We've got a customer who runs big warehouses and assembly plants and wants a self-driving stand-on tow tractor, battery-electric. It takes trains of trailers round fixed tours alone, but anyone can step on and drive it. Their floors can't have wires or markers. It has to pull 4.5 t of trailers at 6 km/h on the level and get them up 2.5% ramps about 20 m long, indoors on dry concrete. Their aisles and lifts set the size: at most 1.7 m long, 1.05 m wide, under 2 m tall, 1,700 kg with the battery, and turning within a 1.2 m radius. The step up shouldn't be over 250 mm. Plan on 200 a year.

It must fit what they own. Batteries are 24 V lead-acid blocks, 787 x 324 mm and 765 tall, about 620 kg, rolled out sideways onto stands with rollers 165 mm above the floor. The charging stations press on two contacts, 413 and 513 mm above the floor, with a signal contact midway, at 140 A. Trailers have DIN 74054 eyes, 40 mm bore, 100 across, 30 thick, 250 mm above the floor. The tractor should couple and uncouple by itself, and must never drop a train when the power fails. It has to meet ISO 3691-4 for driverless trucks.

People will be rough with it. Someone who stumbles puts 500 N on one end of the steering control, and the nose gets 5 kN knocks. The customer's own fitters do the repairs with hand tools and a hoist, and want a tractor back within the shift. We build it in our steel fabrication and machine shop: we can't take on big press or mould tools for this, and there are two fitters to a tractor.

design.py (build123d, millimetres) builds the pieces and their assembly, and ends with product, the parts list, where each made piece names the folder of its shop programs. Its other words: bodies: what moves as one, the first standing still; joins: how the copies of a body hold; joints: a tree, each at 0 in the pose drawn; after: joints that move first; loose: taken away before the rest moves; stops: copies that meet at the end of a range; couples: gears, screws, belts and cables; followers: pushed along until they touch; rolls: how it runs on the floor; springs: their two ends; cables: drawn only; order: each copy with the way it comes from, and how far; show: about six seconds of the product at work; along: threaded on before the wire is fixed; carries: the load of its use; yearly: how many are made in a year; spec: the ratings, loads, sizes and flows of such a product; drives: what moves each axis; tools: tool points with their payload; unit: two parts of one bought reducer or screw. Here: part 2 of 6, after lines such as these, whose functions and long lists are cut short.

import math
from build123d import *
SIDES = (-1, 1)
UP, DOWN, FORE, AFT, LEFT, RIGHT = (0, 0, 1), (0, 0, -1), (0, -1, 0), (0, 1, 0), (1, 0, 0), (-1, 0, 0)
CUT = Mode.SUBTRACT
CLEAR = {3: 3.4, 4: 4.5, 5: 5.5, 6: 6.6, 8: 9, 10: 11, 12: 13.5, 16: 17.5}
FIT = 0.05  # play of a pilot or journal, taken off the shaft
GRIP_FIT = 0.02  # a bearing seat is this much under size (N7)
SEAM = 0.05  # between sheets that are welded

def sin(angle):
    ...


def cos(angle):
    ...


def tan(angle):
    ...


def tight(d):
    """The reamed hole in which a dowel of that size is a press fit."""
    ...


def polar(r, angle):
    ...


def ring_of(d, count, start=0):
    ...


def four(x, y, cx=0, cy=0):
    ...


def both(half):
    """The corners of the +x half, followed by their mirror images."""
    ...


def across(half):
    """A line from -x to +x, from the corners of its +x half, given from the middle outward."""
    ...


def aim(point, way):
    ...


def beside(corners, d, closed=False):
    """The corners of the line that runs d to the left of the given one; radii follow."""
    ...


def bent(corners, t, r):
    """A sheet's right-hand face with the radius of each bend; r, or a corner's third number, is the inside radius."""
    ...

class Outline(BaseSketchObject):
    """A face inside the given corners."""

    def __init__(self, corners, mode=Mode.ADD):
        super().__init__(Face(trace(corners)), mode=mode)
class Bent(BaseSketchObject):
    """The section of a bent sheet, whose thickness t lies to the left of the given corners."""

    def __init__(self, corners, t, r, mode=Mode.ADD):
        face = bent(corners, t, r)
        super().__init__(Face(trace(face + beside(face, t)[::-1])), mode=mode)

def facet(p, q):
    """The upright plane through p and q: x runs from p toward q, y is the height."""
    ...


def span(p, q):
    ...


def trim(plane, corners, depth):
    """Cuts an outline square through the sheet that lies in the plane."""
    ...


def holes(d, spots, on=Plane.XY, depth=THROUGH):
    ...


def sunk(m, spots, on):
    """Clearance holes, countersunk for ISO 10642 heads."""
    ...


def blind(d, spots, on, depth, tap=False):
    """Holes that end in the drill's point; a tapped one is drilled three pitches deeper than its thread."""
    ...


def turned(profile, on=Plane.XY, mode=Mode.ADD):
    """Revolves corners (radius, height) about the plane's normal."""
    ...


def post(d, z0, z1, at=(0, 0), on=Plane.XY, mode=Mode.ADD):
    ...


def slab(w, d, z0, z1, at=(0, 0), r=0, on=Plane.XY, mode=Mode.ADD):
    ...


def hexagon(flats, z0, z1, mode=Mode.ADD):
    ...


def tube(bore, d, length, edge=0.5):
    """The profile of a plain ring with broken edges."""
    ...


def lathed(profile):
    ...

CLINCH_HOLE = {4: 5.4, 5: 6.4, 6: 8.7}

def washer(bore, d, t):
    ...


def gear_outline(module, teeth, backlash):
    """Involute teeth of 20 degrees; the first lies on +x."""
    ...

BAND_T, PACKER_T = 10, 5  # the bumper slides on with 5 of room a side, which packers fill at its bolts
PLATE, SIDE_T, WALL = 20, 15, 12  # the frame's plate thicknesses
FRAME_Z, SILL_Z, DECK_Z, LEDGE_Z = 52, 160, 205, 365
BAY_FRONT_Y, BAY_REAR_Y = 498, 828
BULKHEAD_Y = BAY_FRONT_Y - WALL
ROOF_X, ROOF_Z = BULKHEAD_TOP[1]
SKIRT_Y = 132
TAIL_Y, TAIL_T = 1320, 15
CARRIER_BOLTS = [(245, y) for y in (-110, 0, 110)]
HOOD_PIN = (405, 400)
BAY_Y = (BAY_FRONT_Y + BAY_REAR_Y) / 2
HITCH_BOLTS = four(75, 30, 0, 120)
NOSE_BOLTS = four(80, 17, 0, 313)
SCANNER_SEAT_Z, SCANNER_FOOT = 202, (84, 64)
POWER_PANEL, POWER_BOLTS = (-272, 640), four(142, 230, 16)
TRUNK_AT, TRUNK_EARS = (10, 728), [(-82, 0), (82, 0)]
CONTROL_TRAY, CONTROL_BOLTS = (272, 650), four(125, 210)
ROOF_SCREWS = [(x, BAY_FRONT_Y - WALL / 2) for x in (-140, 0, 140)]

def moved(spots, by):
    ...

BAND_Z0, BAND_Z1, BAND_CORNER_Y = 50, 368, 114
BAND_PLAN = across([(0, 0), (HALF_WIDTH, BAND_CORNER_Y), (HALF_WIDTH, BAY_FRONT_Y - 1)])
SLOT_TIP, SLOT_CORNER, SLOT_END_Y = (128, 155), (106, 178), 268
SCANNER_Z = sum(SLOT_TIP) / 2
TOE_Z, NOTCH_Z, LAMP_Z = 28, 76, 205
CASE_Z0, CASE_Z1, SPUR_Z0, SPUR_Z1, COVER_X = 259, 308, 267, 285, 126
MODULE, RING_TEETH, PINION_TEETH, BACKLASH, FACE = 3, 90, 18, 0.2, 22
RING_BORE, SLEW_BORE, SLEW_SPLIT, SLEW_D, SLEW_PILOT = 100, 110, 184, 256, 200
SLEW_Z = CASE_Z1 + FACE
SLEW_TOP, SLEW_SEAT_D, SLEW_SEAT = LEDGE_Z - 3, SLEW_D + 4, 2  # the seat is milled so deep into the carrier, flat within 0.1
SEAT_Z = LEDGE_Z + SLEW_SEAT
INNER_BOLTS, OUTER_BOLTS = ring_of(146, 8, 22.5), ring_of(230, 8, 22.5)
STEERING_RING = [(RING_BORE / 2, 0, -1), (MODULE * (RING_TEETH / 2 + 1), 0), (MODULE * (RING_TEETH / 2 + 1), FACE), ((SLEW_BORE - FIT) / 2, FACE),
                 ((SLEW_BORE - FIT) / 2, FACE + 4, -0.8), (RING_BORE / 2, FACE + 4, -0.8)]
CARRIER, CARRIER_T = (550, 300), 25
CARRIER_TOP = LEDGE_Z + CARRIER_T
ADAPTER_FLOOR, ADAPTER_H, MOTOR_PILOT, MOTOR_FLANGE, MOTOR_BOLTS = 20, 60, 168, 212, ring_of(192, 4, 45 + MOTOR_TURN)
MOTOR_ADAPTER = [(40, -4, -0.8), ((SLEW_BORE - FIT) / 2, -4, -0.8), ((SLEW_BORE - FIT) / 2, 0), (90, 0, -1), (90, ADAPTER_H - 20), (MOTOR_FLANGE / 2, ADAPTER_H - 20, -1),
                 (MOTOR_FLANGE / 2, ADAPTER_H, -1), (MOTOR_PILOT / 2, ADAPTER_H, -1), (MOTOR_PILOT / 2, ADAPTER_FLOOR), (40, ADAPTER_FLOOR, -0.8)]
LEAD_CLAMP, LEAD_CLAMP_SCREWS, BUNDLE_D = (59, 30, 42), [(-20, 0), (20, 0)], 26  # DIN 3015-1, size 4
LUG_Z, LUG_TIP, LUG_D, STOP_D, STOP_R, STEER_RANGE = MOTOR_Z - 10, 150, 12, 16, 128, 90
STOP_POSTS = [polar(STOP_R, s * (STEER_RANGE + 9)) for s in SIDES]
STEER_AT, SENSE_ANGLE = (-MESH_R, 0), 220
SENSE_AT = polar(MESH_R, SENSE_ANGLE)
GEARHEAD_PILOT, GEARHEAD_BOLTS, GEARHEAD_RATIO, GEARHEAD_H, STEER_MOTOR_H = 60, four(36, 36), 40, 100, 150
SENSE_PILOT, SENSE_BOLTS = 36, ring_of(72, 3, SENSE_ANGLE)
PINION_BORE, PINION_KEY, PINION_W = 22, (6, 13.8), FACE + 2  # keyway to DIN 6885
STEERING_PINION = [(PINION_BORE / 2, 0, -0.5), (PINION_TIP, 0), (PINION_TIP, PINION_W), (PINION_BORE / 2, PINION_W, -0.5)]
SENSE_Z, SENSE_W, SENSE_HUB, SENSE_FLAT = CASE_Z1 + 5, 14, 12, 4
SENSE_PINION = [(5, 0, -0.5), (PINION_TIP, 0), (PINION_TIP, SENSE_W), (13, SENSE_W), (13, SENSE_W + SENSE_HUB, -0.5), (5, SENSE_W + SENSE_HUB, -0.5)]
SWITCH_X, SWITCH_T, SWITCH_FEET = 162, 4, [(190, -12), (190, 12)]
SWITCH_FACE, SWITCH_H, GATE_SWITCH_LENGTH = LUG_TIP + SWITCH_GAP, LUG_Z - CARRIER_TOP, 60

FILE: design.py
def toothed(profile, teeth, wide):
    with BuildPart() as gear:
        add(lathed(profile))
        extrude(Face(Wire.make_circle(MODULE * (teeth / 2 + 2))) - gear_outline(MODULE, teeth, BACKLASH), wide, UP, mode=CUT)
    return gear.part


def make_steering_ring():
    with BuildPart() as ring:
        add(toothed(STEERING_RING, RING_TEETH, FACE))
        holes(CLEAR[10], INNER_BOLTS)
    return ring.part


def make_steering_pinion():
    with BuildPart() as pinion:
        add(toothed(STEERING_PINION, PINION_TEETH, PINION_W))
        slab(PINION_KEY[1], PINION_KEY[0], 0, PINION_W, (PINION_KEY[1] / 2, 0), mode=CUT)
    return pinion.part


def make_pinion_washer():
    return washer(CLEAR[8], 34, 5)


SENSE_SCREW = Plane((13, 0, SENSE_W + SENSE_HUB / 2), z_dir=LEFT)


def make_encoder_pinion():
    with BuildPart() as pinion:
        add(toothed(SENSE_PINION, PINION_TEETH, SENSE_W))
        post(4, -10, 0, on=SENSE_SCREW, mode=CUT)
    return pinion.part


def make_slewing_inner_ring():
    with BuildPart() as ring:
        turned([(SLEW_BORE / 2, SLEW_Z, -0.5), (SLEW_SPLIT / 2, SLEW_Z), (SLEW_SPLIT / 2, SLEW_Z + 12), (SLEW_SPLIT / 2 + 6, SLEW_Z + 18), (SLEW_SPLIT / 2, SLEW_Z + 24),
                (SLEW_SPLIT / 2, SLEW_TOP), (SLEW_BORE / 2, SLEW_TOP, -0.5)])
        holes(CLEAR[10], INNER_BOLTS)
    return ring.part


def make_slewing_outer_ring():
    inner = SLEW_SPLIT / 2 + 0.1
    with BuildPart() as ring:
        turned([(inner, SLEW_Z + 3), (SLEW_D / 2, SLEW_Z + 3, -1), (SLEW_D / 2, SEAT_Z, -1), ((SLEW_PILOT - FIT) / 2, SEAT_Z), ((SLEW_PILOT - FIT) / 2, SEAT_Z + 4, -1),
                (inner, SEAT_Z + 4), (inner, SLEW_Z + 24), (inner + 6, SLEW_Z + 18), (inner, SLEW_Z + 12)])
        holes(10, OUTER_BOLTS)
    return ring.part


CARRIER_OUTLINE = both([(CARRIER[0] / 2, -CARRIER[1] / 2, -18), (CARRIER[0] / 2, CARRIER[1] / 2, -18)])
LIFTING_HOLES = four(205, 125)
CARRIER_BORES = [((0, 0), SLEW_PILOT, SLEW_SEAT), (STEER_AT, GEARHEAD_PILOT, 0), (SENSE_AT, SENSE_PILOT, 0)]


def make_drive_carrier():
    with BuildPart() as carrier:
        with BuildSketch():
            Outline(CARRIER_OUTLINE)
        extrude(amount=CARRIER_T)
        post(SLEW_SEAT_D, 0, SLEW_SEAT, mode=CUT)
        for spot, d, low in CARRIER_BORES:
            turned([(0, low), (d / 2 + 0.8, low), (d / 2, low + 0.8), (d / 2, CARRIER_T - 0.8), (d / 2 + 0.8, CARRIER_T), (0, CARRIER_T)], Plane(spot), CUT)
        holes(CLEAR[12], both(CARRIER_BOLTS))
        holes(CLEAR[10], OUTER_BOLTS)
        holes(8, moved(GEARHEAD_BOLTS, STEER_AT) + LIFTING_HOLES)
        holes(tight(STOP_D), STOP_POSTS)
        blind(5, moved(SENSE_BOLTS, SENSE_AT) + SWITCH_FEET, Plane.XY.offset(CARRIER_T), 11, tap=True)
    return carrier.part


def make_motor_adapter():
    with BuildPart() as adapter:
        add(lathed(MOTOR_ADAPTER))
        holes(CLEAR[10], INNER_BOLTS)
        holes(8, MOTOR_BOLTS)
        post(tight(LUG_D), MOTOR_PILOT / 2 - 1, MOTOR_FLANGE / 2, (0, LUG_Z - SLEW_TOP), Plane.YZ, CUT)
    return adapter.part


def make_gearhead_case():
    with BuildPart() as case:
        slab(90, 90, 0, 12, r=8)
        turned([(0, -52), (25, -52, -1), (25, -30), ((GEARHEAD_PILOT - FIT) / 2, -30, -1), ((GEARHEAD_PILOT - FIT) / 2, 0), (40, 0), (40, GEARHEAD_H), (0, GEARHEAD_H)])
        post(30, -52, 20, mode=CUT)
        post(66, 20, GEARHEAD_H, mode=CUT)
        holes(CLEAR[8], GEARHEAD_BOLTS)
    return case.part


def make_gearhead_output():
    """Shaft, key and planet carriers."""
    tip = CASE_Z1 - 0.5 - CARRIER_TOP
    seat = tip + PINION_W - 0.5
    with BuildPart() as shaft:
        turned([(0, tip), ((PINION_BORE - 0.02) / 2, tip, -0.8), ((PINION_BORE - 0.02) / 2, seat), (14.95, seat), (14.95, 20.1), (32.5, 20.1), (32.5, GEARHEAD_H - 4), (7, GEARHEAD_H - 4), (7, 60), (0, 60)])
        slab(6, PINION_KEY[0] - 0.03, tip + 2, seat - 2, (10.5, 0))
        post(8, tip, tip + 20, mode=CUT)
    return shaft.part


def make_steering_stator():
    with BuildPart() as stator:
        turned([(6.05, 0), (40, 0), (40, STEER_MOTOR_H, 6), (0, STEER_MOTOR_H), (0, STEER_MOTOR_H - 20), (22, STEER_MOTOR_H - 20), (22, 12), (6.05, 12)])
        slab(30, 30, STEER_MOTOR_H, STEER_MOTOR_H + 14, r=4)
    return stator.part


def make_steering_rotor():
    return lathed([(0, -38), (6, -38), (6, 12.1), (21.5, 12.1), (21.5, STEER_MOTOR_H - 20.1), (0, STEER_MOTOR_H - 20.1)])


def make_steering_encoder():
    with BuildPart() as encoder:
        turned([(5.05, -48), ((SENSE_PILOT - FIT) / 2, -48, -1), ((SENSE_PILOT - FIT) / 2, 0), (42, 0), (42, 5), (29, 5), (29, 52, 3), (0, 52), (0, 20), (9, 20), (9, 10), (5.05, 10)])
        holes(CLEAR[5], SENSE_BOLTS)
    return encoder.part


def make_encoder_shaft():
    """The pinion's set screw bears on its flat, and an E-clip stands under the pinion."""
    seat = SENSE_Z - CARRIER_TOP
    with BuildPart() as shaft:
        turned([(0, seat - 3), (4.99, seat - 3, -0.5), (4.99, seat - 1.05), (4, seat - 1.05), (4, seat), (4.99, seat), (4.99, 10.1), (8.9, 10.1), (8.9, 19.9), (0, 19.9)])
        slab(2, 10, seat + SENSE_W + 2, seat + SENSE_W + SENSE_HUB - 2, (SENSE_FLAT + 1, 0), mode=CUT)
    return shaft.part


def make_switch_bracket():
    with BuildPart() as bracket:
        with BuildSketch(Plane.XZ):
            Bent([(SWITCH_X, SWITCH_H + 20), (SWITCH_X, 0), (SWITCH_FEET[0][0] + 12, 0)], SWITCH_T, 4)
        extrude(amount=22, both=True)
        holes(CLEAR[5], SWITCH_FEET)
        holes(12, [(0, SWITCH_H)], Plane.YZ)
    return bracket.part


def make_proximity_switch(length=32):
    """M12 x 1 barrel; the sensing face is at z = 0."""
    return lathed([(0, -length), (6, -length, -0.6), (6, 0, -0.6), (0, 0)])


# ---------------------------------------------------------------- hitch

HITCH_Y, HITCH_REAR_Y, JAW_X, JAW_Z0, JAW_Z1 = 1440, 1524, 115, 220, 280
JAW_Y, JAW_REACH = TAIL_Y + PLATE, 48
LIP_T, LIP_W, LIP_ANGLE = 8, 36, 30  # the lips open the mouth to 96
DRAWBAR_EYE, PIN_D, PIN_Z, PIN_STROKE, ROD_D = 100, 28, 184, 100, 20  # for a drawbar eye of 40 x 100 (DIN 74054)
LIFT_Z, EYE_Z, EYE_W, EYE_NECK, LUG_T, ROD_LENGTH = 524, 876, 20, 48, 8, 200
BOSS_H, BUSH_D, FUNNEL_T = 62, 34, 8
FUNNEL_ANGLE, FUNNEL_X, EYE_SEAT = 38, 76, 2  # the V seats the eye on the centre line, 2 ahead of the pin, and lets a drawbar swing 80 degrees
FUNNEL_Y = -EYE_SEAT - DRAWBAR_EYE / 2 / cos(FUNNEL_ANGLE)
# The actuator only lifts the pin, by a cross pin in a slot as long as the stroke. A spring and its own weight close it: 55 N at first, 120 N if it is stopped right at the top
PIN_TIP, PIN_CONE, PIN_HEAD, PIN_STEM, PIN_BORE = 10, 22, 44, 34, ROD_D + 1
PIN_NECK, PIN_SEAT, PIN_LENGTH, PIN_BORE_DEEP = JAW_Z1 + BOSS_H + 3 - PIN_Z, 372 - PIN_Z, LIFT_Z + 14 - PIN_Z, PIN_STROKE + 33
LIFT_PIN, LIFT_SLOT, HANDLE_D, HANDLE_LENGTH, HANDLE_Z = (8, 45), 9.5, 12, 100, 359  # the slot passes the spring pin at its free size, 8.8 at most (ISO 8752)
SPRING_RING_T, SLOT_LENGTH = 3, PIN_STROKE + 1
SLOT_MIDDLE = LIFT_Z - PIN_Z + (LIFT_PIN[0] - LIFT_SLOT - SLOT_LENGTH) / 2
PIN_SPRING = {"wire": 2.5, "outer": 40, "active_coils": 12, "free_length": 205, "fitted_length": LIFT_Z - LIFT_PIN[0] / 2 - SPRING_RING_T - PIN_Z - PIN_SEAT}
HITCH_PIN = [(0, 0), (PIN_TIP / 2, 0), ((PIN_D - 0.08) / 2, PIN_CONE), ((PIN_D - 0.08) / 2, PIN_NECK), (PIN_HEAD / 2, PIN_NECK, -1), (PIN_HEAD / 2, PIN_SEAT, -1),
             (PIN_STEM / 2, PIN_SEAT), (PIN_STEM / 2, PIN_LENGTH, -1), (0, PIN_LENGTH)]
GUIDE_BOSS = [(BUSH_D / 2, 0, -0.5), (22, 0, -1), (22, PLATE), (27.5, PLATE), (27.5, BOSS_H, -1), (BUSH_D / 2, BOSS_H, -0.8)]  # one in each jaw, welded on a common mandrel
BUSH_BORE, BUSH_PRESS = PIN_D + 0.3, 0.08  # the bore closes by 0.07 as the bush goes in
GUIDE_BUSH = [(BUSH_BORE / 2, 2, -0.5), ((BUSH_D + BUSH_PRESS) / 2, 2, -0.8), ((BUSH_D + BUSH_PRESS) / 2, BOSS_H), (20, BOSS_H), (20, BOSS_H + 3, -0.5), (BUSH_BORE / 2, BOSS_H + 3, -0.8)]
TONGUE_AT, TONGUE_LENGTH = (0, -40), 45  # it looks down on the eye's ring, seated or pulled
TONGUE_RECESS = 11  # its blind zone lies inside the upper jaw
HITCH_CLIPS = [(60, 318), (-16, 560)]
HOME_Z, HOME_LUG_X, HOME_LUG_T = 352, -43, 6  # a switch sees the pin's head when it is right down
SHROUD_X, SHROUD_T, SHROUD_REAR_Y, SHROUD_Z0, SHROUD_TOP = 80, 2, 1474, JAW_Z1 + PLATE + 4, EYE_Z + 32
SHROUD_SCREWS, SHROUD_STOP = [(JAW_Y - PLATE / 2, z) for z in (365, SHROUD_TOP - 20)], (50, 1385)
SHROUD_PLAN = across([(SHROUD_X - 20, SHROUD_REAR_Y), (SHROUD_X, SHROUD_REAR_Y - 20), (SHROUD_X, TAIL_Y)])
LOW_SEAT = Pos(0, JAW_Y + 37, JAW_Z0 - 35) * Rot(180, 0, 0)  # the low scanner hangs under the jaws and scans level, 120 above the floor
LOW_BOLTS = [(-43, 162), (43, 162)]


def make_hitch_back():
    waist, shoulder = 38, JAW_Z1 + 55
    with BuildPart() as back:
        with BuildSketch(Plane.XZ):
            Outline(both([(JAW_X + 8, 60, 10), (JAW_X + 8, shoulder, 10), (SHROUD_X, shoulder, 5), (SHROUD_X, shoulder + 50, 10), (waist, shoulder + 90, 30),
                          (waist, SHROUD_TOP - 80, 30), (SHROUD_X, SHROUD_TOP - 40, 10), (SHROUD_X, SHROUD_TOP - 2, 4)]))
        extrude(amount=PLATE)
        holes(CLEAR[16], HITCH_BOLTS, Plane.XZ)
        rear = Plane((0, 0, 0), RIGHT, AFT)
        blind(5, [(-x, z) for x, z in HITCH_CLIPS], rear, 11, tap=True)
        blind(6, LOW_BOLTS, rear, 11, tap=True)
        for s in SIDES:
            for y, z in SHROUD_SCREWS:
                blind(6, [(0, 0)], Plane((s * SHROUD_X, y - JAW_Y, z), z_dir=(s, 0, 0)), 12, tap=True)
    return back.part


def make_hitch_shroud():
    """Its sides spring onto the hitch's back. The slot ends 30 beyond the handle's travel, so that no finger is caught there."""
    with BuildPart() as shroud:
        with BuildSketch(Plane.XY.offset(SHROUD_Z0)):
            Bent(SHROUD_PLAN, SHROUD_T, SHROUD_T)
        extrude(amount=SHROUD_TOP - SHROUD_Z0)
        slab(3 * SHROUD_X, 2 * (JAW_Y + 26 - TAIL_Y), 0, SHROUD_Z0 + 42, (0, TAIL_Y), mode=CUT)  # the cables come in here
        with BuildSketch(Plane.XZ.offset(-SHROUD_REAR_Y)):
            with Locations((0, HANDLE_Z + PIN_STROKE / 2)):
                SlotOverall(PIN_STROKE + HANDLE_D + 60, HANDLE_D + 4, rotation=90)
        extrude(amount=2 * SHROUD_T, both=True, mode=CUT)
        holes(CLEAR[6], SHROUD_SCREWS, Plane.YZ)
    return shroud.part


def make_shroud_cap():
    with BuildPart() as cap:
        with BuildSketch():
            Outline(beside(bent(SHROUD_PLAN, SHROUD_T, SHROUD_T), SHROUD_T / 2))
        extrude(amount=SHROUD_T)
        holes(ESTOP_D, [SHROUD_STOP])
    return cap.part


def make_low_bracket():
    seat = LOW_SEAT.position
    with BuildPart() as bracket:
        with BuildSketch(Plane.YZ):
            Bent([(JAW_Y + SHEET, LOW_BOLTS[0][1] - 12), (JAW_Y + SHEET, seat.Z), (seat.Y + 30, seat.Z)], SHEET, SHEET)
        extrude(amount=LOW_BOLTS[1][0] + 11, both=True)
        holes(CLEAR[6], LOW_BOLTS, Plane.XZ)
        holes(CLEAR[3], REAR_SCREWS, Plane(LOW_SEAT), 2 * SHEET)
    return bracket.part


def make_switch_lug():
    with BuildPart() as lug:
        with BuildSketch(Plane.YZ):
            Outline(both([(16, JAW_Z1 + PLATE), (16, HOME_Z + 16, 10)]))
        extrude(amount=HOME_LUG_T / 2, both=True)
        holes(12, [(0, HOME_Z)], Plane.YZ)
    return lug.part


def make_lower_jaw():
    with BuildPart() as jaw:
        with BuildSketch():
            Outline(both([(JAW_X, JAW_Y - HITCH_Y), (JAW_X, JAW_REACH)]))
        extrude(amount=PLATE)
        holes(45, [(0, 0)])
    return jaw.part


def make_upper_jaw():
    with BuildPart() as jaw:
        add(make_lower_jaw())
        holes(12, [TONGUE_AT])
    return jaw.part


def make_jaw_lip():
    with BuildPart() as lip:
        with BuildSketch():
            Outline(both([(JAW_X, 0), (JAW_X, LIP_W, 15)]))
        extrude(amount=LIP_T)
    return lip.part


def make_hitch_funnel():
    with BuildPart() as funnel:
        with BuildSketch():
            Bent(across([(0, FUNNEL_Y), (FUNNEL_X, FUNNEL_Y + FUNNEL_X * tan(FUNNEL_ANGLE))])[::-1], FUNNEL_T, 12)
        extrude(amount=JAW_Z1 - JAW_Z0)
    return funnel.part


def make_guide_boss():
    return lathed(GUIDE_BOSS)


def make_guide_bush():
    return lathed(GUIDE_BUSH)


def make_hitch_pin():
    """Its head seats on the upper bush. The actuator's rod runs in its hollow stem, so that the pin also lifts by its handle."""
    with BuildPart() as pin:
        add(lathed(HITCH_PIN))
        blind(PIN_BORE, [(0, 0)], Plane.XY.offset(PIN_LENGTH), PIN_BORE_DEEP)
        with BuildSketch(Plane.YZ):
            with Locations((0, SLOT_MIDDLE)):
                SlotCenterToCenter(SLOT_LENGTH, LIFT_SLOT, rotation=90)
        extrude(amount=PIN_STEM, both=True, mode=CUT)
        holes(HANDLE_D, [(0, HANDLE_Z - PIN_Z)], Plane.XZ)
    return pin.part


def spring_pin(d, length):  # drawn as squeezed in its hole
    with BuildPart() as pin:
        turned(tube(0.6 * d, d + 0.06, length, d / 12))
        slab(d, 1, 0, length, (d / 2, 0), mode=CUT)
    return pin.part


def make_pin_spring():
    return washer(PIN_SPRING["outer"] - 2 * PIN_SPRING["wire"], PIN_SPRING["outer"], PIN_SPRING["fitted_length"])


def make_spring_ring():
    return washer(PIN_STEM + 0.5, LIFT_PIN[1], SPRING_RING_T)


def make_actuator_lug():
    with BuildPart() as lug:
        with BuildSketch(Plane.YZ):
            Outline([(JAW_Y - HITCH_Y, -50), (-45, -19, 10), (19, -19, 15), (19, 19, 15), (JAW_Y - HITCH_Y, 19)])
        extrude(amount=LUG_T / 2, both=True)
        holes(CLEAR[10], [(0, 0)], Plane.YZ)
    return lug.part


def make_actuator_case():
    """About its rear eye."""
    with BuildPart() as case:
        slab(EYE_W, 26, -EYE_NECK, 13, r=3)
        slab(100, 52, -EYE_NECK - 46, -EYE_NECK, (24, 0), 22)
        post(38, -EYE_NECK - 184, -EYE_NECK - 46)
        post(46, -EYE_NECK - 149, -EYE_NECK - 46, (47, 0))
        post(ROD_D + 0.1, -EYE_NECK - 184, LIFT_Z + ROD_LENGTH + PIN_STROKE - EYE_Z, mode=CUT)
        holes(10.2, [(0, 0)], Plane.YZ)
    return case.part


def make_actuator_rod():
    """About its eye."""
    with BuildPart() as rod:
        turned([(0, -13), (ROD_D / 2, -13, -1), (ROD_D / 2, ROD_LENGTH), (0, ROD_LENGTH)])
        holes(LIFT_PIN[0], [(0, 0)], Plane.YZ)
    return rod.part


# ---------------------------------------------------------------- hood

SHEET = 3
HOOD_X, HOOD_TIP_Z, HOOD_RIDGE_Y, HOOD_REAR_Y = 432, 760, 427, 495
HOOD_PLAN = across([(0, 19), (265, 101), (HOOD_X, 130), (HOOD_X, HOOD_REAR_Y)])
HOOD_TIP, HOOD_FOLD, HOOD_CORNER, _ = beside(HOOD_PLAN, SHEET + SEAM)[3:]
CROWN_SLOPE, SHOULDER_SLOPE, RIDGE_X = 24.3, 18.6, 264
FOLD_Z = HOOD_TIP_Z + (HOOD_FOLD[1] - HOOD_TIP[1]) * tan(CROWN_SLOPE)
CROWN = Pos(0, HOOD_TIP[1], HOOD_TIP_Z) * Rot(CROWN_SLOPE, 0, 0)  # its top face, y up the slope
SHOULDER = Pos(0, HOOD_FOLD[1], FOLD_Z) * Rot(SHOULDER_SLOPE, 0, 0)
CROWN_LENGTH = (ROOF_Z - HOOD_TIP_Z) / sin(CROWN_SLOPE)
CROWN_LIP, HOOD_SCREWS = 20, [(x, 439) for x in (-150, 150)]
WINDOW_W, WINDOW_Z, WINDOW_R = 160, 559, 20
WINDOW_FOOT, WINDOW_SILL = BAND_Z1 + 1, 12  # the nose cover stands on the sill
RIGHT_STEP = [(HOOD_REAR_Y, 600), (476, 660)]  # the right side's rear edge steps forward
VENTS = [(HOOD_REAR_Y - 14 - 18 * (k % 2), 540 - 12.5 * k) for k in range(14)]
STEM_Y, STEM_SLOT = 338, 62
INSERT_HALF = [(0, 46, 12), (228, 116, 25), (214, CROWN_LENGTH + 2, 5)]
LIDAR_S, LIDAR_H, LIDAR_SCREWS, LIDAR_PLUG = 238, 92, four(36, 22), (0, -18)
BRACKET_X, BRACKET_LENGTH, BRACKET_H, CRADLE_SCREWS = 58, 76, 72, [(-22, 58), (22, 58)]
LIDAR_BASE = CROWN * Pos(0, LIDAR_S, SHEET)
MAGNET_AT, MAGNET_SEATS, STOP_PLATE = (151, 448), [(0, -10), (0, 10)], (142, 182, 44)  # a thumb on its top edge tips the nose cover over these short stops
ROOF_END, ESTOP_X, ROOF_MID_Y = (HOOD_X - 4, 907), 317, 456
ROOF_SLOPE = math.degrees(math.atan2(ROOF_Z - ROOF_END[1], ROOF_END[0] - ROOF_X))
ESTOP_D = 22.3  # IEC 60947-5-1 panel hole
PLUG_X, PLUG_SLOT = -210, [(-40, 438), (40, 438), (40, 476), (-40, 476)]
CLIP_AT, CLIP_SCREWS, SERVICE_LEAD = (55, 462), [(-72, 0), (72, 0)], (10, 466)


def shoulder_z(y):
    return FOLD_Z + (y - HOOD_FOLD[1]) * tan(SHOULDER_SLOPE)


def up_the_crown(y):
    return (y - HOOD_TIP[1]) / cos(CROWN_SLOPE)


def nose_facet(side):
    return facet(HOOD_PLAN[3], (side * HOOD_PLAN[4][0], HOOD_PLAN[4][1]))


def make_hood_wall():
    tip, fold, corner, _ = HOOD_PLAN[3:]
    inner, outer, corner_z, top_z, sky, deep = span(tip, fold), span(fold, corner), shoulder_z(HOOD_CORNER[1]), shoulder_z(HOOD_RIDGE_Y), ROOF_Z, 5
    with BuildPart() as wall:
        with BuildSketch(Plane.XY.offset(WINDOW_FOOT - WINDOW_SILL)):
            Bent(HOOD_PLAN, SHEET, SHEET)
        extrude(amount=top_z + 30 - LEDGE_Z)
        for s in SIDES:
            a, b = (s * fold[0], fold[1]), (s * corner[0], corner[1])
            trim(nose_facet(s), [(0, HOOD_TIP_Z), (3, HOOD_TIP_Z), (inner - 2, FOLD_Z), (inner + 1, FOLD_Z), (inner + 1, sky), (0, sky)], deep)
            trim(facet(a, b), [(-1, FOLD_Z), (2, FOLD_Z), (outer - 7, corner_z), (outer, corner_z), (outer, sky), (-1, sky)], deep)
            trim(nose_facet(s), [(0, WINDOW_FOOT), (WINDOW_W, WINDOW_FOOT), (WINDOW_W, WINDOW_Z, WINDOW_R), (0, WINDOW_Z)], deep)
            trim(nose_facet(s), [(WINDOW_W + 20, 0), (inner, 0), (inner, LEDGE_Z), (WINDOW_W + 20, LEDGE_Z)], deep)
            slab(HOOD_X, 2 * BAY_Y, 0, LEDGE_Z, (s * HOOD_X, 0), mode=CUT)
            rear = [(HOOD_REAR_Y, top_z - 40)] if s > 0 else RIGHT_STEP
            edge = [(b[1], corner_z), (b[1] + 7, corner_z), (HOOD_RIDGE_Y, top_z), (rear[-1][0], top_z, 20), *rear[::-1], (BAY_Y, rear[0][1]), (BAY_Y, sky), (b[1], sky)]
            trim(Plane.YZ.offset(s * HOOD_X), edge, deep)
        holes(7, VENTS, Plane.YZ)
    return wall.part


def stem_slot():
    front = up_the_crown(STEM_Y - 2) - STEM_SLOT / 2
    trim(Plane.XY, both([(STEM_SLOT / 2, front, STEM_SLOT / 2 - 1), (STEM_SLOT / 2, 2 * CROWN_LENGTH)]), CROWN_LIP)


def plug_slot(roof):
    trim(roof, [(PLUG_X + x, y, 2) for x, y in PLUG_SLOT], 2 * SHEET)


def make_hood_crown():
    fold_s, lip, roof = up_the_crown(HOOD_FOLD[1]), polar(CROWN_LIP, -CROWN_SLOPE), Plane(CROWN.inverse() * Pos(0, 0, ROOF_Z))
    with BuildPart() as crown:
        with BuildSketch(Plane.YZ):
            Bent([(CROWN_LENGTH + lip[0], lip[1]), (CROWN_LENGTH, 0), (0, 0)], SHEET, SHEET)
        extrude(amount=RIDGE_X, both=True)
        trim(Plane.XY, [(0, 0, 5), (HOOD_FOLD[0], fold_s), (HOOD_FOLD[0], -10), (-HOOD_FOLD[0], -10), (-HOOD_FOLD[0], fold_s)], 2 * SHEET)
        stem_slot()
        holes(CLEAR[6], moved(LIDAR_SCREWS, (0, LIDAR_S)))
        holes(16, moved([LIDAR_PLUG], (0, LIDAR_S)))
        holes(CLINCH_HOLE[5], HOOD_SCREWS, roof, 2 * SHEET)
        plug_slot(roof)
    return crown.part


def make_hood_shoulder():
    """It runs on under the deck web, and so carries the wing with the stop button."""
    slope = lambda y: (y - HOOD_FOLD[1]) / cos(SHOULDER_SLOPE)
    with BuildPart() as shoulder:
        with BuildSketch():
            Outline([(RIDGE_X + SEAM, 0.2), (HOOD_CORNER[0], slope(HOOD_CORNER[1]), 4), (HOOD_CORNER[0], slope(HOOD_RIDGE_Y + SHEET + 0.5)), (RIDGE_X + SEAM, slope(HOOD_RIDGE_Y + SHEET + 0.5))])
        extrude(amount=SHEET / 2, both=True)
    return shoulder.part


def make_hood_cheek():
    front, rear = HOOD_FOLD[1] + 1, HOOD_RIDGE_Y - 1.5
    under = lambda y: HOOD_TIP_Z + (y - HOOD_TIP[1]) * tan(CROWN_SLOPE) - SHEET / cos(CROWN_SLOPE)
    with BuildPart() as cheek:
        with BuildSketch(Plane.YZ):
            Outline([(front, shoulder_z(front) - 12), (rear, shoulder_z(rear) - 12), (rear, under(rear)), (front, under(front))])
        extrude(amount=SHEET / 2, both=True)
    return cheek.part


def make_hood_foot():
    with BuildPart() as foot:
        with BuildSketch():
            Outline([(-18, -25, 8), (HOOD_X - SHEET - HOOD_PIN[0], -25), (HOOD_X - SHEET - HOOD_PIN[0], 25), (-18, 25, 8)])
            SlotCenterToCenter(4, 10.8, mode=CUT)
        extrude(amount=5)
    return foot.part


def make_cover_stop():
    with BuildPart() as stop:
        with BuildSketch():
            with Locations(((STOP_PLATE[0] + STOP_PLATE[1]) / 2 - MAGNET_AT[0], 0)):
                RectangleRounded(STOP_PLATE[1] - STOP_PLATE[0], STOP_PLATE[2], 4)
        extrude(amount=SHEET / 2, both=True)
        holes(10.2, MAGNET_SEATS)
    return stop.part


def make_cover_sill():
    """It shuts the gap between bumper and hood, so that the nose cover stands on it and slides home."""
    half = WINDOW_W + 10
    edge = lambda plan: [(0, plan[0][1]), (half, plan[0][1] + (plan[1][1] - plan[0][1]) * half / plan[1][0])]
    front, rear = edge(beside(BAND_PLAN, BAND_T + SEAM)[2:]), edge(beside(HOOD_PLAN, -1.5)[3:])
    with BuildPart() as sill:
        with BuildSketch():
            Outline(both([(*front[0], 14), front[1], rear[1], (*rear[0], 6)]))
        extrude(amount=SHEET)
    return sill.part


def make_nose_cover():
    wide, top = WINDOW_W - 2, WINDOW_Z - 2
    with BuildPart() as cover:
        with BuildSketch(Plane.XY.offset(WINDOW_FOOT)):
            Bent(across([HOOD_PLAN[3], tuple(nose_facet(1).from_local_coords((wide, 0)))[:2]]), SHEET, SHEET)
        extrude(amount=top - WINDOW_FOOT)
        for s in SIDES:
            trim(nose_facet(s), [(wide, top - 30), (wide, top, WINDOW_R - 2), (wide - 30, top), (wide - 30, top + 5), (wide + 5, top + 5), (wide + 5, top - 30)], 5)
    return cover.part

def make_top_insert():
    with BuildPart() as insert:
        with BuildSketch():
            Outline(both(INSERT_HALF))
        extrude(amount=SHEET)
        stem_slot()
        holes(CLEAR[6], moved(LIDAR_SCREWS, (0, LIDAR_S)))
        holes(16, moved([LIDAR_PLUG], (0, LIDAR_S)))
    return insert.part


def make_lidar_bracket():
    with BuildPart() as bracket:
        with BuildSketch(Plane.XZ):
            Bent(across([(BRACKET_X, 0), (BRACKET_X, BRACKET_H)]), SHEET, SHEET)
        extrude(amount=BRACKET_LENGTH / 2, both=True)
        holes(CLEAR[6], LIDAR_SCREWS)
        holes(12, [LIDAR_PLUG])
        holes(CLEAR[5], CRADLE_SCREWS[1:], Plane.YZ)
        with BuildSketch(Plane.YZ):
            with Locations(CRADLE_SCREWS[0]):
                SlotCenterToCenter(6, CLEAR[5], rotation=90)  # sets the lidar's tilt
        extrude(amount=BRACKET_X, both=True, mode=CUT)
    return bracket.part


def make_lidar_cradle():
    with BuildPart() as cradle:
        with BuildSketch(Plane.XZ):
            Bent(across([(BRACKET_X - SHEET, LIDAR_H), (BRACKET_X - SHEET, LIDAR_H - 46)])[::-1], SHEET, SHEET)
        extrude(amount=BRACKET_LENGTH / 2 - 4, both=True)
        holes(CLEAR[6], [(0, 0)])
        holes(14, [LIDAR_PLUG])
        holes(CLINCH_HOLE[5], CRADLE_SCREWS, Plane.YZ)
    return cradle.part


def make_lidar_body():
    with BuildPart() as lidar:
        turned([(0, 0), (51.5, 0, 3), (51.5, 19), (44, 19), (44, 57), (51.5, 57), (51.5, 72, 3), (0, 72)])
        post(6, 0, 9, mode=CUT)
    return lidar.part


def make_lidar_window():
    return lathed([(44, 19), (50.5, 19), (50.5, 57), (44, 57)])


def make_lidar_plug():
    with BuildPart() as plug:
        turned([(0, -12), (6, -12, -0.6), (6, 0), (7.5, 0), (7.5, 30), (5, 44), (0, 44)])
        hexagon(17, 0, 5)
    return plug.part


def make_deck_cover():
    with BuildPart() as cover:
        with BuildSketch(Plane.XZ.offset(-BAY_FRONT_Y)):
            Bent(across([(ROOF_X, ROOF_Z), ROOF_END]), SHEET, SHEET)
        extrude(amount=BAY_FRONT_Y - HOOD_RIDGE_Y - SHEET)
        for s in SIDES:
            slab(200, 2 * (WALL + 1), 0, 2 * ROOF_Z, (s * (ROOF_X + 96), BAY_FRONT_Y), mode=CUT)
            holes(ESTOP_D, [(0, 0)], Plane(estop_place(s)), 2 * SHEET)
        plug_slot(Plane.XY.offset(ROOF_Z))
        holes(CLEAR[6], ROOF_SCREWS)
        holes(CLEAR[5], HOOD_SCREWS)
        holes(CLINCH_HOLE[4], moved(CLIP_SCREWS, CLIP_AT))
        holes(12, [SERVICE_LEAD])
    return cover.part


def estop_place(side):
    return Pos(side * ESTOP_X, ROOF_MID_Y, ROOF_Z - (ESTOP_X - ROOF_X) * tan(ROOF_SLOPE)) * Rot(0, side * ROOF_SLOPE, 0) * Pos(0, 0, SHEET)


def make_deck_web():
    low = shoulder_z(HOOD_RIDGE_Y + SHEET)
    with BuildPart() as web:
        with BuildSketch(Plane.XZ):
            Outline([(RIDGE_X + 1, low), (ROOF_END[0], low), (ROOF_END[0], ROOF_END[1] + SHEET), (RIDGE_X + 1, ROOF_Z + SHEET - (RIDGE_X + 1 - ROOF_X) * tan(ROOF_SLOPE))])
        extrude(amount=SHEET / 2, both=True)
    return web.part


def make_stop_body():
    return lathed([(0, -34), (10, -34), (10, -14), (11, -14), (11, 1), (15, 1), (15, 5), (12, 14), (0, 14)])


def make_stop_head():
    return lathed([(0, 14), (14, 14), (20, 37), (20, 41, 2), (0, 43)])


def make_service_dock():
    """Ribbed order clip and the guarded service socket behind the column."""
    with BuildPart() as dock:
        slab(160, 20, 0, 4, r=3)
        for k in range(-7, 8):
            slab(4, 18, 4, 15, (8.5 * k, 0))
        slab(44, 26, 0, 48, (-48, 4), 6)
        post(20, -30, 8, (4, 32), Plane.YZ)
        holes(CLEAR[4], CLIP_SCREWS)
        post(9, 4, 50, CLIP_SCREWS[0], mode=CUT)
    return dock.part


# ---------------------------------------------------------------- nose: scanner and charging contacts

NOSE = Plane((0, SKIRT_Y - WALL, 0), LEFT, FORE)  # the nose plate's front face: x across, y up
THICK_WASHER = (8.4, 21, 4)  # it bridges a bracket's slot
SCANNER_W, SCANNER_T, SCANNER_PIVOT, SCANNER_LOCK = 102, 4, 14, 50  # the side screws stand so far ahead of its back
BAR_Z, BAR_PITCH, BAR, BAR_T, STRIP_H = 463, 50, (256, 48), 12, 40
BLOCK, BLOCK_T, POCKET = (280, 184), 40, 4
BAR_SCREWS = [(x, z) for z in (-BAR_PITCH, 0, BAR_PITCH) for x in (-84, 84)]
BLOCK_BOLTS = four(122, 80)
DOCK_HOLE = 18
FED, CONTACT_SLEEVE = [(BAR_SCREWS[1][0], s * BAR_PITCH) for s in SIDES], tube(CLEAR[8], 20, BLOCK_T - POCKET + 0.3)  # bar, sleeve and lug clamp copper on copper
LEAD_CLAMP_AT, SCANNER_CLIP = (55, 590), (55, 336)
BATTERY_LEAD, POWER_LEAD, SIGNAL_LEAD = 14, 12, 5  # diameters
NOSE_CLAMP = Pos(*LEAD_CLAMP_AT) * Rot(0, 0, 90)


def make_nose_plate():
    top, tab = BAR_Z + BLOCK[1] / 2 + 4, LEAD_CLAMP_AT[0] + LEAD_CLAMP[1] / 2  # the tab ends with the clamp, so that the leads meet no edge
    with BuildPart() as plate:
        with BuildSketch():
            Outline(both([(100, 283, 8), (100, 345, 10), (BLOCK[0] / 2, 366, 8), (BLOCK[0] / 2, top, 8), (tab, top, 8), (tab, LEAD_CLAMP_AT[1] + 32, 6)]))
            with Locations((0, BAR_Z)):
                RectangleRounded(210, 140, 12, mode=CUT)
        extrude(amount=-WALL)
        holes(CLEAR[10], NOSE_BOLTS)
        holes(5, [SCANNER_CLIP])
        holes(6, spots_on([NOSE_CLAMP], LEAD_CLAMP_SCREWS))
        holes(CLEAR[8], moved(BLOCK_BOLTS, (0, BAR_Z)))
    return plate.part


def make_contact_sleeve():
    return lathed(CONTACT_SLEEVE)


SCANNER_SIDES = [aim((s * SCANNER_W / 2, SCANNER_SEAT_Z, ahead), (s, 0, 0)) for s in SIDES for ahead in (SCANNER_PIVOT, SCANNER_LOCK)]


def make_front_scanner():
    """Hangs upside down between its brackets: y is up."""
    half = SCANNER_W / 2
    with BuildPart() as scanner:
        with BuildSketch(Plane((0, SLOT_TIP[1] + 4, 0), LEFT, AFT)):
            Outline([(-half, 0), (half, 0), (half, -SCANNER_W, 46), (-half, -SCANNER_W, 46)])
        extrude(amount=112)
        slab(22, 26, 100, 104, (0, LAMP_Z), 4)
        for side in SCANNER_SIDES:
            post(6, -10, 0, on=side, mode=CUT)
    return scanner.part


def make_scanner_bracket():
    """The slot in its cheek sets the scan plane's pitch by 3 degrees each way, those in its foot the roll by 1.5."""
    half, (x, z), tab = SCANNER_W / 2, SCANNER_FOOT, 24
    with BuildPart() as bracket:
        with BuildSketch():
            Bent([(x + 16, 0), (half, 0), (half, -WALL - SCANNER_LOCK - 14)], SCANNER_T, SCANNER_T)
        extrude(amount=tab, both=True)
        with BuildSketch(Plane.XZ):
            with Locations((x - 3, 0)):
                RectangleRounded(38, 2 * (z + 14), 8)
            with Locations((x, -z), (x, z)):
                SlotCenterToCenter(3, 11, rotation=90, mode=CUT)
        extrude(amount=SCANNER_T)
        holes(CLEAR[6], [(-WALL - SCANNER_PIVOT, 0)], Plane.YZ)
        with BuildSketch(Plane.YZ):
            with Locations((-WALL - SCANNER_LOCK, 0)):
                SlotCenterToCenter(4, CLEAR[6], rotation=90)
        extrude(amount=x, mode=CUT)
    return bracket.part


def make_scanner_window():
    return lathed([(0, -22), (36, -22, 3), (45, SLOT_TIP[1] + 4 - SCANNER_Z), (0, SLOT_TIP[1] + 4 - SCANNER_Z)])


BAR_POCKET = (BAR[0] + 1, 2 * BAR_PITCH + BAR[1] + 1)
BLOCK_OUTLINE = both([(36, 10 - BLOCK[1] / 2, 12), (46, -BLOCK[1] / 2, 4), (BLOCK[0] / 2, -BLOCK[1] / 2, 10), (BLOCK[0] / 2, BLOCK[1] / 2, 10)])  # notched over the scanner's leads


def make_charge_block():
    with BuildPart() as block:
        with BuildSketch():
            Outline(BLOCK_OUTLINE)
        extrude(amount=BLOCK_T)
        slab(*BAR_POCKET, BLOCK_T - POCKET, BLOCK_T, r=5.5, mode=CUT)
        holes(CLEAR[8], BAR_SCREWS)
        holes(20.5, FED)
        holes(12, [(0, 0)])
        blind(8, BLOCK_BOLTS, Plane((0, 0, 0), LEFT, DOWN), 22, tap=True)
    return block.part


def contact_bar(high):
    with BuildPart() as bar:
        with BuildSketch():
            RectangleRounded(BAR[0], high, 5)
        extrude(amount=BAR_T)
        sunk(8, [(x, 0) for x, _ in BAR_SCREWS[:2]], Plane.XY.offset(BAR_T))
    return bar.part


def make_charge_bar():
    return contact_bar(BAR[1])


def make_pilot_strip():
    with BuildPart() as strip:
        add(contact_bar(STRIP_H))
        holes(DOCK_HOLE, [(0, 0)])
    return strip.part


# ---------------------------------------------------------------- electrics on the front bulkhead

PANEL_T, TRAY_T, MOUNT_H, POST_H, BUSBAR_T, BUS_PITCH, DISC_T = 12, 4, 20, 72, 4, 80, 2
POWER = Plane((POWER_PANEL[0], BULKHEAD_Y - PANEL_T, POWER_PANEL[1]), LEFT, FORE).location
CONTROL = Plane((CONTROL_TRAY[0], BULKHEAD_Y - MOUNT_H - TRAY_T, CONTROL_TRAY[1]), LEFT, FORE).location
TRACTION_AT, TRACTION_EARS = (-40, -138), four(68, 89)
TRACTION_POSTS = {"B+": (-45, 62), "B-": (45, 62), "U": (-45, -5), "V": (0, -5), "W": (45, -5)}
STEERING_AT, STEERING_EARS = (88, -135), four(34, 66)
SIGNAL_AT = (0, 46)  # its signal plug, between B+ and B-, where no lug lies
CONTACTOR_HALF, FUSE_HALF, CONTACTOR_EARS, FUSE_EARS = 22, 31, [(0, -52), (0, 52)], [(-25, 0), (25, 0)]
MAIN_U, MAIN_V = moved([TRACTION_POSTS["B+"]], TRACTION_AT)[0]
ROWS = [MAIN_V + k * BUS_PITCH for k in range(4)]  # B+, traction contactor, main contactor, main fuse
CHARGE_U, CHARGE_V = 135, 125  # the charge fuse's lower post
CONTACTORS = [*[Pos(MAIN_U + CONTACTOR_HALF, v) * Rot(0, 0, 90) for v in ROWS[1:3]], Pos(CHARGE_U, CHARGE_V - BUS_PITCH - CONTACTOR_HALF)]
FUSES = {"Main fuse": Pos(MAIN_U + FUSE_HALF, ROWS[3]) * Rot(0, 0, 90), "Charge fuse": Pos(CHARGE_U, CHARGE_V + FUSE_HALF)}
BUSBARS = [*[(MAIN_U + 2 * CONTACTOR_HALF * (k % 2), v + BUS_PITCH / 2) for k, v in enumerate(ROWS[:3])], (CHARGE_U, CHARGE_V - BUS_PITCH / 2)]


def spots_on(places, spots):
    return [(round(p.X, 3), round(p.Y, 3)) for place in places for spot in spots for p in [(place * Pos(*spot)).position]]


FUSED_POST, BATTERY_POST, LINK_POST, _ = FUSE_POSTS = spots_on(FUSES.values(), [(0, FUSE_HALF), (0, -FUSE_HALF)])
CONTACTOR_POSTS = spots_on(CONTACTORS, [(0, s * CONTACTOR_HALF) for s in SIDES])
SWITCHED_POST = CONTACTOR_POSTS[2]  # the main contactor's output, on the busbar to the traction contactor: dead while the main contactor is open
POWER_POSTS = [*moved(TRACTION_POSTS.values(), TRACTION_AT), *CONTACTOR_POSTS, *FUSE_POSTS]
PLUG_AT, PLUG, PLUG_EARS, PLUG_SEAT, PLUG_POLE = (PLUG_X - POWER_PANEL[0], 214), (70, 108, 33), [(0, -20), (0, 15)], 30, 17.5  # the 350 A size of two-pole battery connectors
BRANCH_FUSES, BRANCH_EARS, BRANCH_POST = {"Control fuse": (-124, 164), "Steering fuse": (157, -105)}, [(0, -31), (0, 31)], (15, 28)
RELAY_AT, RELAY_EARS, KEY_FUSE_AT = (20, 206), [(-26, 0), (26, 0)], (-55, 206)
TRUNK, TRUNK_WALL = (140, 56, 60), 2
CONVERTER_AT, CONVERTER_EARS = (-40, 140), four(74, 34)
FUSE_BLOCK_AT, FUSE_BLOCK_EARS = (88, 130), [(0, -52), (0, 52)]
SAFETY_AT, SAFETY_EARS, SAFETY_H = (-50, 10), four(72, 36), 60
SWITCH_AT, SWITCH_EARS = (88, -5), [(0, -60), (0, 60)]
BOARD_AT, BOARD, BOARD_T, BOARD_HOLES, STANDOFF_H = (-45, -130), (140, 110), 1.6, four(65, 50) + [(-12, -50), (-12, 50)], 8
BOARD_PLUGS = {"supply": (46, 44), "bus": (22, 44), "computer": (4, 44), "tiller": (-40, 44), "horn": (53, -44), "hitch supply": (39, -44), "hitch": (14, -44), "sensors": (-40, -44)}
HORN_AT, HORN_EARS = (82, -135), [(0, -46), (0, 46)]
TRAY_SCREWS = [*moved(CONVERTER_EARS, CONVERTER_AT), *moved(FUSE_BLOCK_EARS, FUSE_BLOCK_AT), *moved(SAFETY_EARS, SAFETY_AT), *moved(SWITCH_EARS, SWITCH_AT), *moved(HORN_EARS, HORN_AT),
               *moved(RELAY_EARS, RELAY_AT), *moved(RELAY_EARS, KEY_FUSE_AT)]
CONTROLLER_SCREWS = [*moved(TRACTION_EARS, TRACTION_AT), *moved(STEERING_EARS, STEERING_AT)]
GEAR_SCREWS = [*spots_on(CONTACTORS, CONTACTOR_EARS), *spots_on(FUSES.values(), FUSE_EARS), *[s for at in BRANCH_FUSES.values() for s in moved(BRANCH_EARS, at)]]
EAR_T, SINK_T = 3, 10


def make_heat_plate():
    with BuildPart() as plate:
        with BuildSketch():
            with Locations((16, 0)):
                RectangleRounded(312, 490, 6)
        extrude(amount=-PANEL_T)
        holes(CLEAR[8], POWER_BOLTS)
        holes(6, CONTROLLER_SCREWS + moved(PLUG_EARS, PLUG_AT))
        holes(5, GEAR_SCREWS)
    return plate.part


def make_control_tray():
    with BuildPart() as tray:
        with BuildSketch():
            RectangleRounded(280, 450, 8)
        extrude(amount=-TRAY_T)
        holes(CLEAR[6], CONTROL_BOLTS)
        holes(4, TRAY_SCREWS)
        holes(4.2, moved(BOARD_HOLES, BOARD_AT))
    return tray.part


def make_busbar():
    with BuildPart() as bar:
        with BuildSketch():
            SlotCenterToCenter(BUS_PITCH, 26)
        extrude(amount=BUSBAR_T)
        holes(CLEAR[8], [(s * BUS_PITCH / 2, 0) for s in SIDES])
    return bar.part


LUG_REACH, LUG_BARREL, BATTERY_BARREL = 44, 14, 17


def make_cable_lug(barrel=LUG_BARREL):
    with BuildPart() as lug:
        slab(33, 22, 0, BUSBAR_T, (5.5, 0), 8)
        post(barrel, 19, LUG_REACH, (0, barrel / 2), Plane.YZ)
        slab(10, 10, 0, BUSBAR_T, (22, 0))
        holes(CLEAR[8], [(0, 0)])
    return lug.part


FEED_REACH, FEED_BARREL, FEED_T = 26, 8, 2


def make_feed_lug():
    with BuildPart() as lug:
        slab(26, 18, 0, FEED_T, (4, 0), 7)
        post(FEED_BARREL, 14, FEED_REACH, (0, FEED_BARREL / 2), Plane.YZ)
        slab(6, 6, 0, FEED_T, (16, 0))
        holes(CLEAR[8], [(0, 0)])
    return lug.part


def housed(size, base, ears, m, foot=EAR_T):
    """A bought unit's case on its mounting flange."""
    slab(*base, 0, foot, r=4)
    slab(*size[:2], foot, size[2], r=5)
    holes(CLEAR[m], ears)


def terminals(spots, low):
    for spot in spots:
        post(20, low, POST_H, spot)
    holes(8, spots, Plane.XY.offset(POST_H), 18)


def make_traction_controller():
    with BuildPart() as unit:
        housed((150, 160, 56), (155, 198), TRACTION_EARS, 6, SINK_T)
        slab(26, 56, 56, 68, SIGNAL_AT, 4)
        terminals(list(TRACTION_POSTS.values()), 56)
    return unit.part


def make_steering_controller():
    with BuildPart() as unit:
        housed((84, 116, 44), (86, 150), STEERING_EARS, 6, SINK_T)
        for v in (-36, 0, 36):
            slab(60, 18, 44, 56, (0, v), 3)
    return unit.part


def make_contactor():
    with BuildPart() as unit:
        housed((56, 84, 58), (40, 120), CONTACTOR_EARS, 5)
        terminals([(0, s * CONTACTOR_HALF) for s in SIDES], 58)
    return unit.part


def make_main_fuse():
    with BuildPart() as unit:
        housed((30, 92, 46), (66, 30), FUSE_EARS, 5)
        slab(22, 40, 46, 66, r=3)
        terminals([(0, s * FUSE_HALF) for s in SIDES], 46)
    return unit.part


def make_branch_fuse():
    with BuildPart() as unit:
        housed((24, 50, 20), (24, 76), BRANCH_EARS, 5)
        for s in SIDES:
            post(10, 20, BRANCH_POST[1], (0, s * BRANCH_POST[0]))
    return unit.part


def make_battery_plug():
    """One half of the two-pole connector; the halves mate at +y."""
    with BuildPart() as plug:
        slab(*PLUG[:2], 0, PLUG[2], r=3)
        for k in range(6):
            for s in SIDES:
                slab(3, 4, 0, PLUG[2], (s * (PLUG[0] / 2 + 1), 9 * k + 8 - PLUG[1] / 2))
        slab(PLUG[0] / 2 - 4, 12, 4, PLUG[2] - 4, (-PLUG[0] / 4, PLUG[1] / 2 + 6))
        slab(PLUG[0] / 2 - 4, 12, 4, PLUG[2] - 4, (PLUG[0] / 4, PLUG[1] / 2 - 6), mode=CUT)
        for s, mode in ((-1, Mode.ADD), (1, CUT)):  # detent and its notch
            slab(12, 3, PLUG[2] - 4, PLUG[2] - 3.6, (s * PLUG[0] / 4, PLUG[1] / 2 - 8 * s), mode=mode)
        holes(CLEAR[6], PLUG_EARS)
        holes(11, PLUG_EARS, Plane.XY.offset(PLUG[2]), PLUG[2] - PLUG_SEAT)
    return plug.part


def make_key_relay():
    with BuildPart() as unit:
        housed((36, 30, 42), (64, 30), RELAY_EARS, 4)
    return unit.part


def make_key_fuse():
    with BuildPart() as unit:
        housed((40, 22, 22), (64, 22), RELAY_EARS, 4)
        slab(5, 19, 22, 32)
    return unit.part


def make_cable_duct():
    """It holds the harness behind the sweep of the motor's leads; the tiller's cables come in by its window."""
    long, wide, high = TRUNK
    with BuildPart() as duct:
        slab(long + 40, 24, 0, EAR_T, r=4)
        slab(long, wide, 0, high)
        slab(long, wide - 2 * TRUNK_WALL, EAR_T, high - TRUNK_WALL, mode=CUT)
        slab(56, wide - 2 * TRUNK_WALL, EAR_T, high, r=4, mode=CUT)
        holes(CLEAR[6], TRUNK_EARS)
    return duct.part


def make_converter():
    with BuildPart() as unit:
        housed((134, 90, 30), (162, 90), CONVERTER_EARS, 4)
        for k in range(-4, 5):
            slab(120, 3, 30, 40, (0, 9 * k))
    return unit.part


def make_fuse_block():
    with BuildPart() as unit:
        housed((56, 88, 26), (56, 118), FUSE_BLOCK_EARS, 4)
        for k in range(6):
            slab(19, 5, 26, 36, (-10, 13 * (k - 2.5)))
    return unit.part


def make_safety_controller():
    with BuildPart() as unit:
        housed((130, 100, SAFETY_H - 10), (158, 100), SAFETY_EARS, 4)
        for v in (-36, 0, 36):
            slab(120, 14, SAFETY_H - 10, SAFETY_H, (0, v))
    return unit.part


def make_network_switch():
    with BuildPart() as unit:
        housed((66, 104, 32), (50, 134), SWITCH_EARS, 4)
        for k in range(-2, 3):
            slab(16, 14, 32, 35, (0, 19 * k))
    return unit.part


def make_horn():
    with BuildPart() as horn:
        slab(22, 106, 0, EAR_T, r=6)
        turned([(0, 0), (24, 0), (24, 18), (38, 22), (38, 30, 3), (14, 36), (0, 36)])
        holes(CLEAR[4], HORN_EARS)
    return horn.part


def make_rubber_mount():
    with BuildPart() as mount:
        turned([(0, -10), (3, -10, -0.6), (3, 0), (11, 0), (9, MOUNT_H / 2), (11, MOUNT_H), (0, MOUNT_H)])
        post(6, MOUNT_H - 10, MOUNT_H, mode=CUT)
    return mount.part


def make_interface_board():
    with BuildPart() as board:
        with BuildSketch():
            Rectangle(*BOARD)
        extrude(amount=BOARD_T)
        holes(3.2, BOARD_HOLES)
    return board.part


# ---------------------------------------------------------------- tiller

PIVOT_Z, LEAN, TILT_RANGE, TILLER_RANGE = 1046, 17, (-5, 4), 60
STEM = Pos(0, STEM_Y, 0)
COLUMN = Pos(0, STEM_Y, PIVOT_Z) * Rot(-LEAN, 0, 0)  # z up the column, y toward the operator
SHELF_Z, STEM_BOLTS, HOUSING_PILOT, HOUSING_D, HOUSING_H = 800, ring_of(90, 4, 45), 72, 108, 70
HOUSING_TOP = SHELF_Z + HOUSING_H
B6007 = (35, 62, 14)
SEAT_6007 = (B6007[1] - GRIP_FIT) / 2
STEM_HOUSING = [(28, B6007[2] - 6), (SEAT_6007, B6007[2] - 6), (SEAT_6007, -6, -0.8), ((HOUSING_PILOT - FIT) / 2, -6, -0.8), ((HOUSING_PILOT - FIT) / 2, 0), (HOUSING_D / 2, 0, -0.8),
                (HOUSING_D / 2, HOUSING_H, -0.8), (SEAT_6007, HOUSING_H, -0.8), (SEAT_6007, HOUSING_H - B6007[2]), (28, HOUSING_H - B6007[2])]
STEM_D, BLOCK_Z = 50, PIVOT_Z - 30
STEM_FLAT, STEM_FLAT_LENGTH = 15, 8
STEM_BORE, STEM_TAIL, STEM_FOOT, STEM_COLLAR, STEM_SPIGOT, FRICTION_GAP = 25, 32, 756, 60, (32, 6), 4.2  # the motor and its brake lift off under the foot
LINER_BORE, LINER_Z, LINER_LENGTH = 22, STEM_FOOT - 2, 350  # M12 plugs pass through it
FRICTION_PLATE_T = 2  # over it the 3 mm felt is squeezed to 2.2
NUT_Z, NUT_H, JOURNAL_R = SHELF_Z - 6, 10, B6007[0] / 2 - 0.005
STEM_THREAD = (B6007[0], 1.5, NUT_Z - NUT_H - 2, NUT_Z + 2)  # on the journal's own diameter, so that both bearings sit on it over their whole width
STEM_PROFILE = [(STEM_BORE / 2, STEM_FOOT, -0.5), ((STEM_TAIL - 0.03) / 2, STEM_FOOT, -0.5), ((STEM_TAIL - 0.03) / 2, STEM_THREAD[2]), (JOURNAL_R, STEM_THREAD[2], -1.2),
                (JOURNAL_R, HOUSING_TOP), (20.5, HOUSING_TOP), (20.5, HOUSING_TOP + FRICTION_GAP), (STEM_COLLAR / 2, HOUSING_TOP + FRICTION_GAP, -0.5), (STEM_COLLAR / 2, HOUSING_TOP + 10, -0.5),
                (STEM_D / 2, HOUSING_TOP + 10), (STEM_D / 2, BLOCK_Z, -4), (STEM_SPIGOT[0] / 2 - FIT, BLOCK_Z), (STEM_SPIGOT[0] / 2 - FIT, BLOCK_Z + STEM_SPIGOT[1] - 1, -0.8),
                (STEM_BORE / 2, BLOCK_Z + STEM_SPIGOT[1] - 1, -0.5)]
STEM_SPACER = tube(35.5, 42, HOUSING_TOP - NUT_Z - 2 * B6007[2])
STOP_PIN_D, STOP_PIN_R, STOP_PIN_Z = 10, 43, HOUSING_TOP + 17
TILLER_STOPS = [polar(STOP_PIN_R, 90 + s * (TILLER_RANGE + math.degrees(math.asin(STOP_PIN_D / STOP_PIN_R)))) for s in SIDES]
SENSOR_POSTS, SENSOR_DROP = [(-56, 0), (56, 0)], 15
SENSOR_Z = SHELF_Z - WALL - SENSOR_DROP
COLUMN_W, COLUMN_D, COLUMN_WALL, COLUMN_Y, COLUMN_FOOT, COLUMN_HOLE = 60, 100, 4, 4, -60, (38, -35)
BLOCK_W, BLOCK_X = COLUMN_W - 2 * COLUMN_WALL - 1, -0.48  # 1 of play in the tube; the clamp draws the right wall onto the block
TILT_BLOCK = [(-28, BLOCK_Z - PIVOT_Z, 3), (28, BLOCK_Z - PIVOT_Z, 3), (57, 48, 8), (54, 66, 8), (22, 66, 8), (-28, 4, 8)]
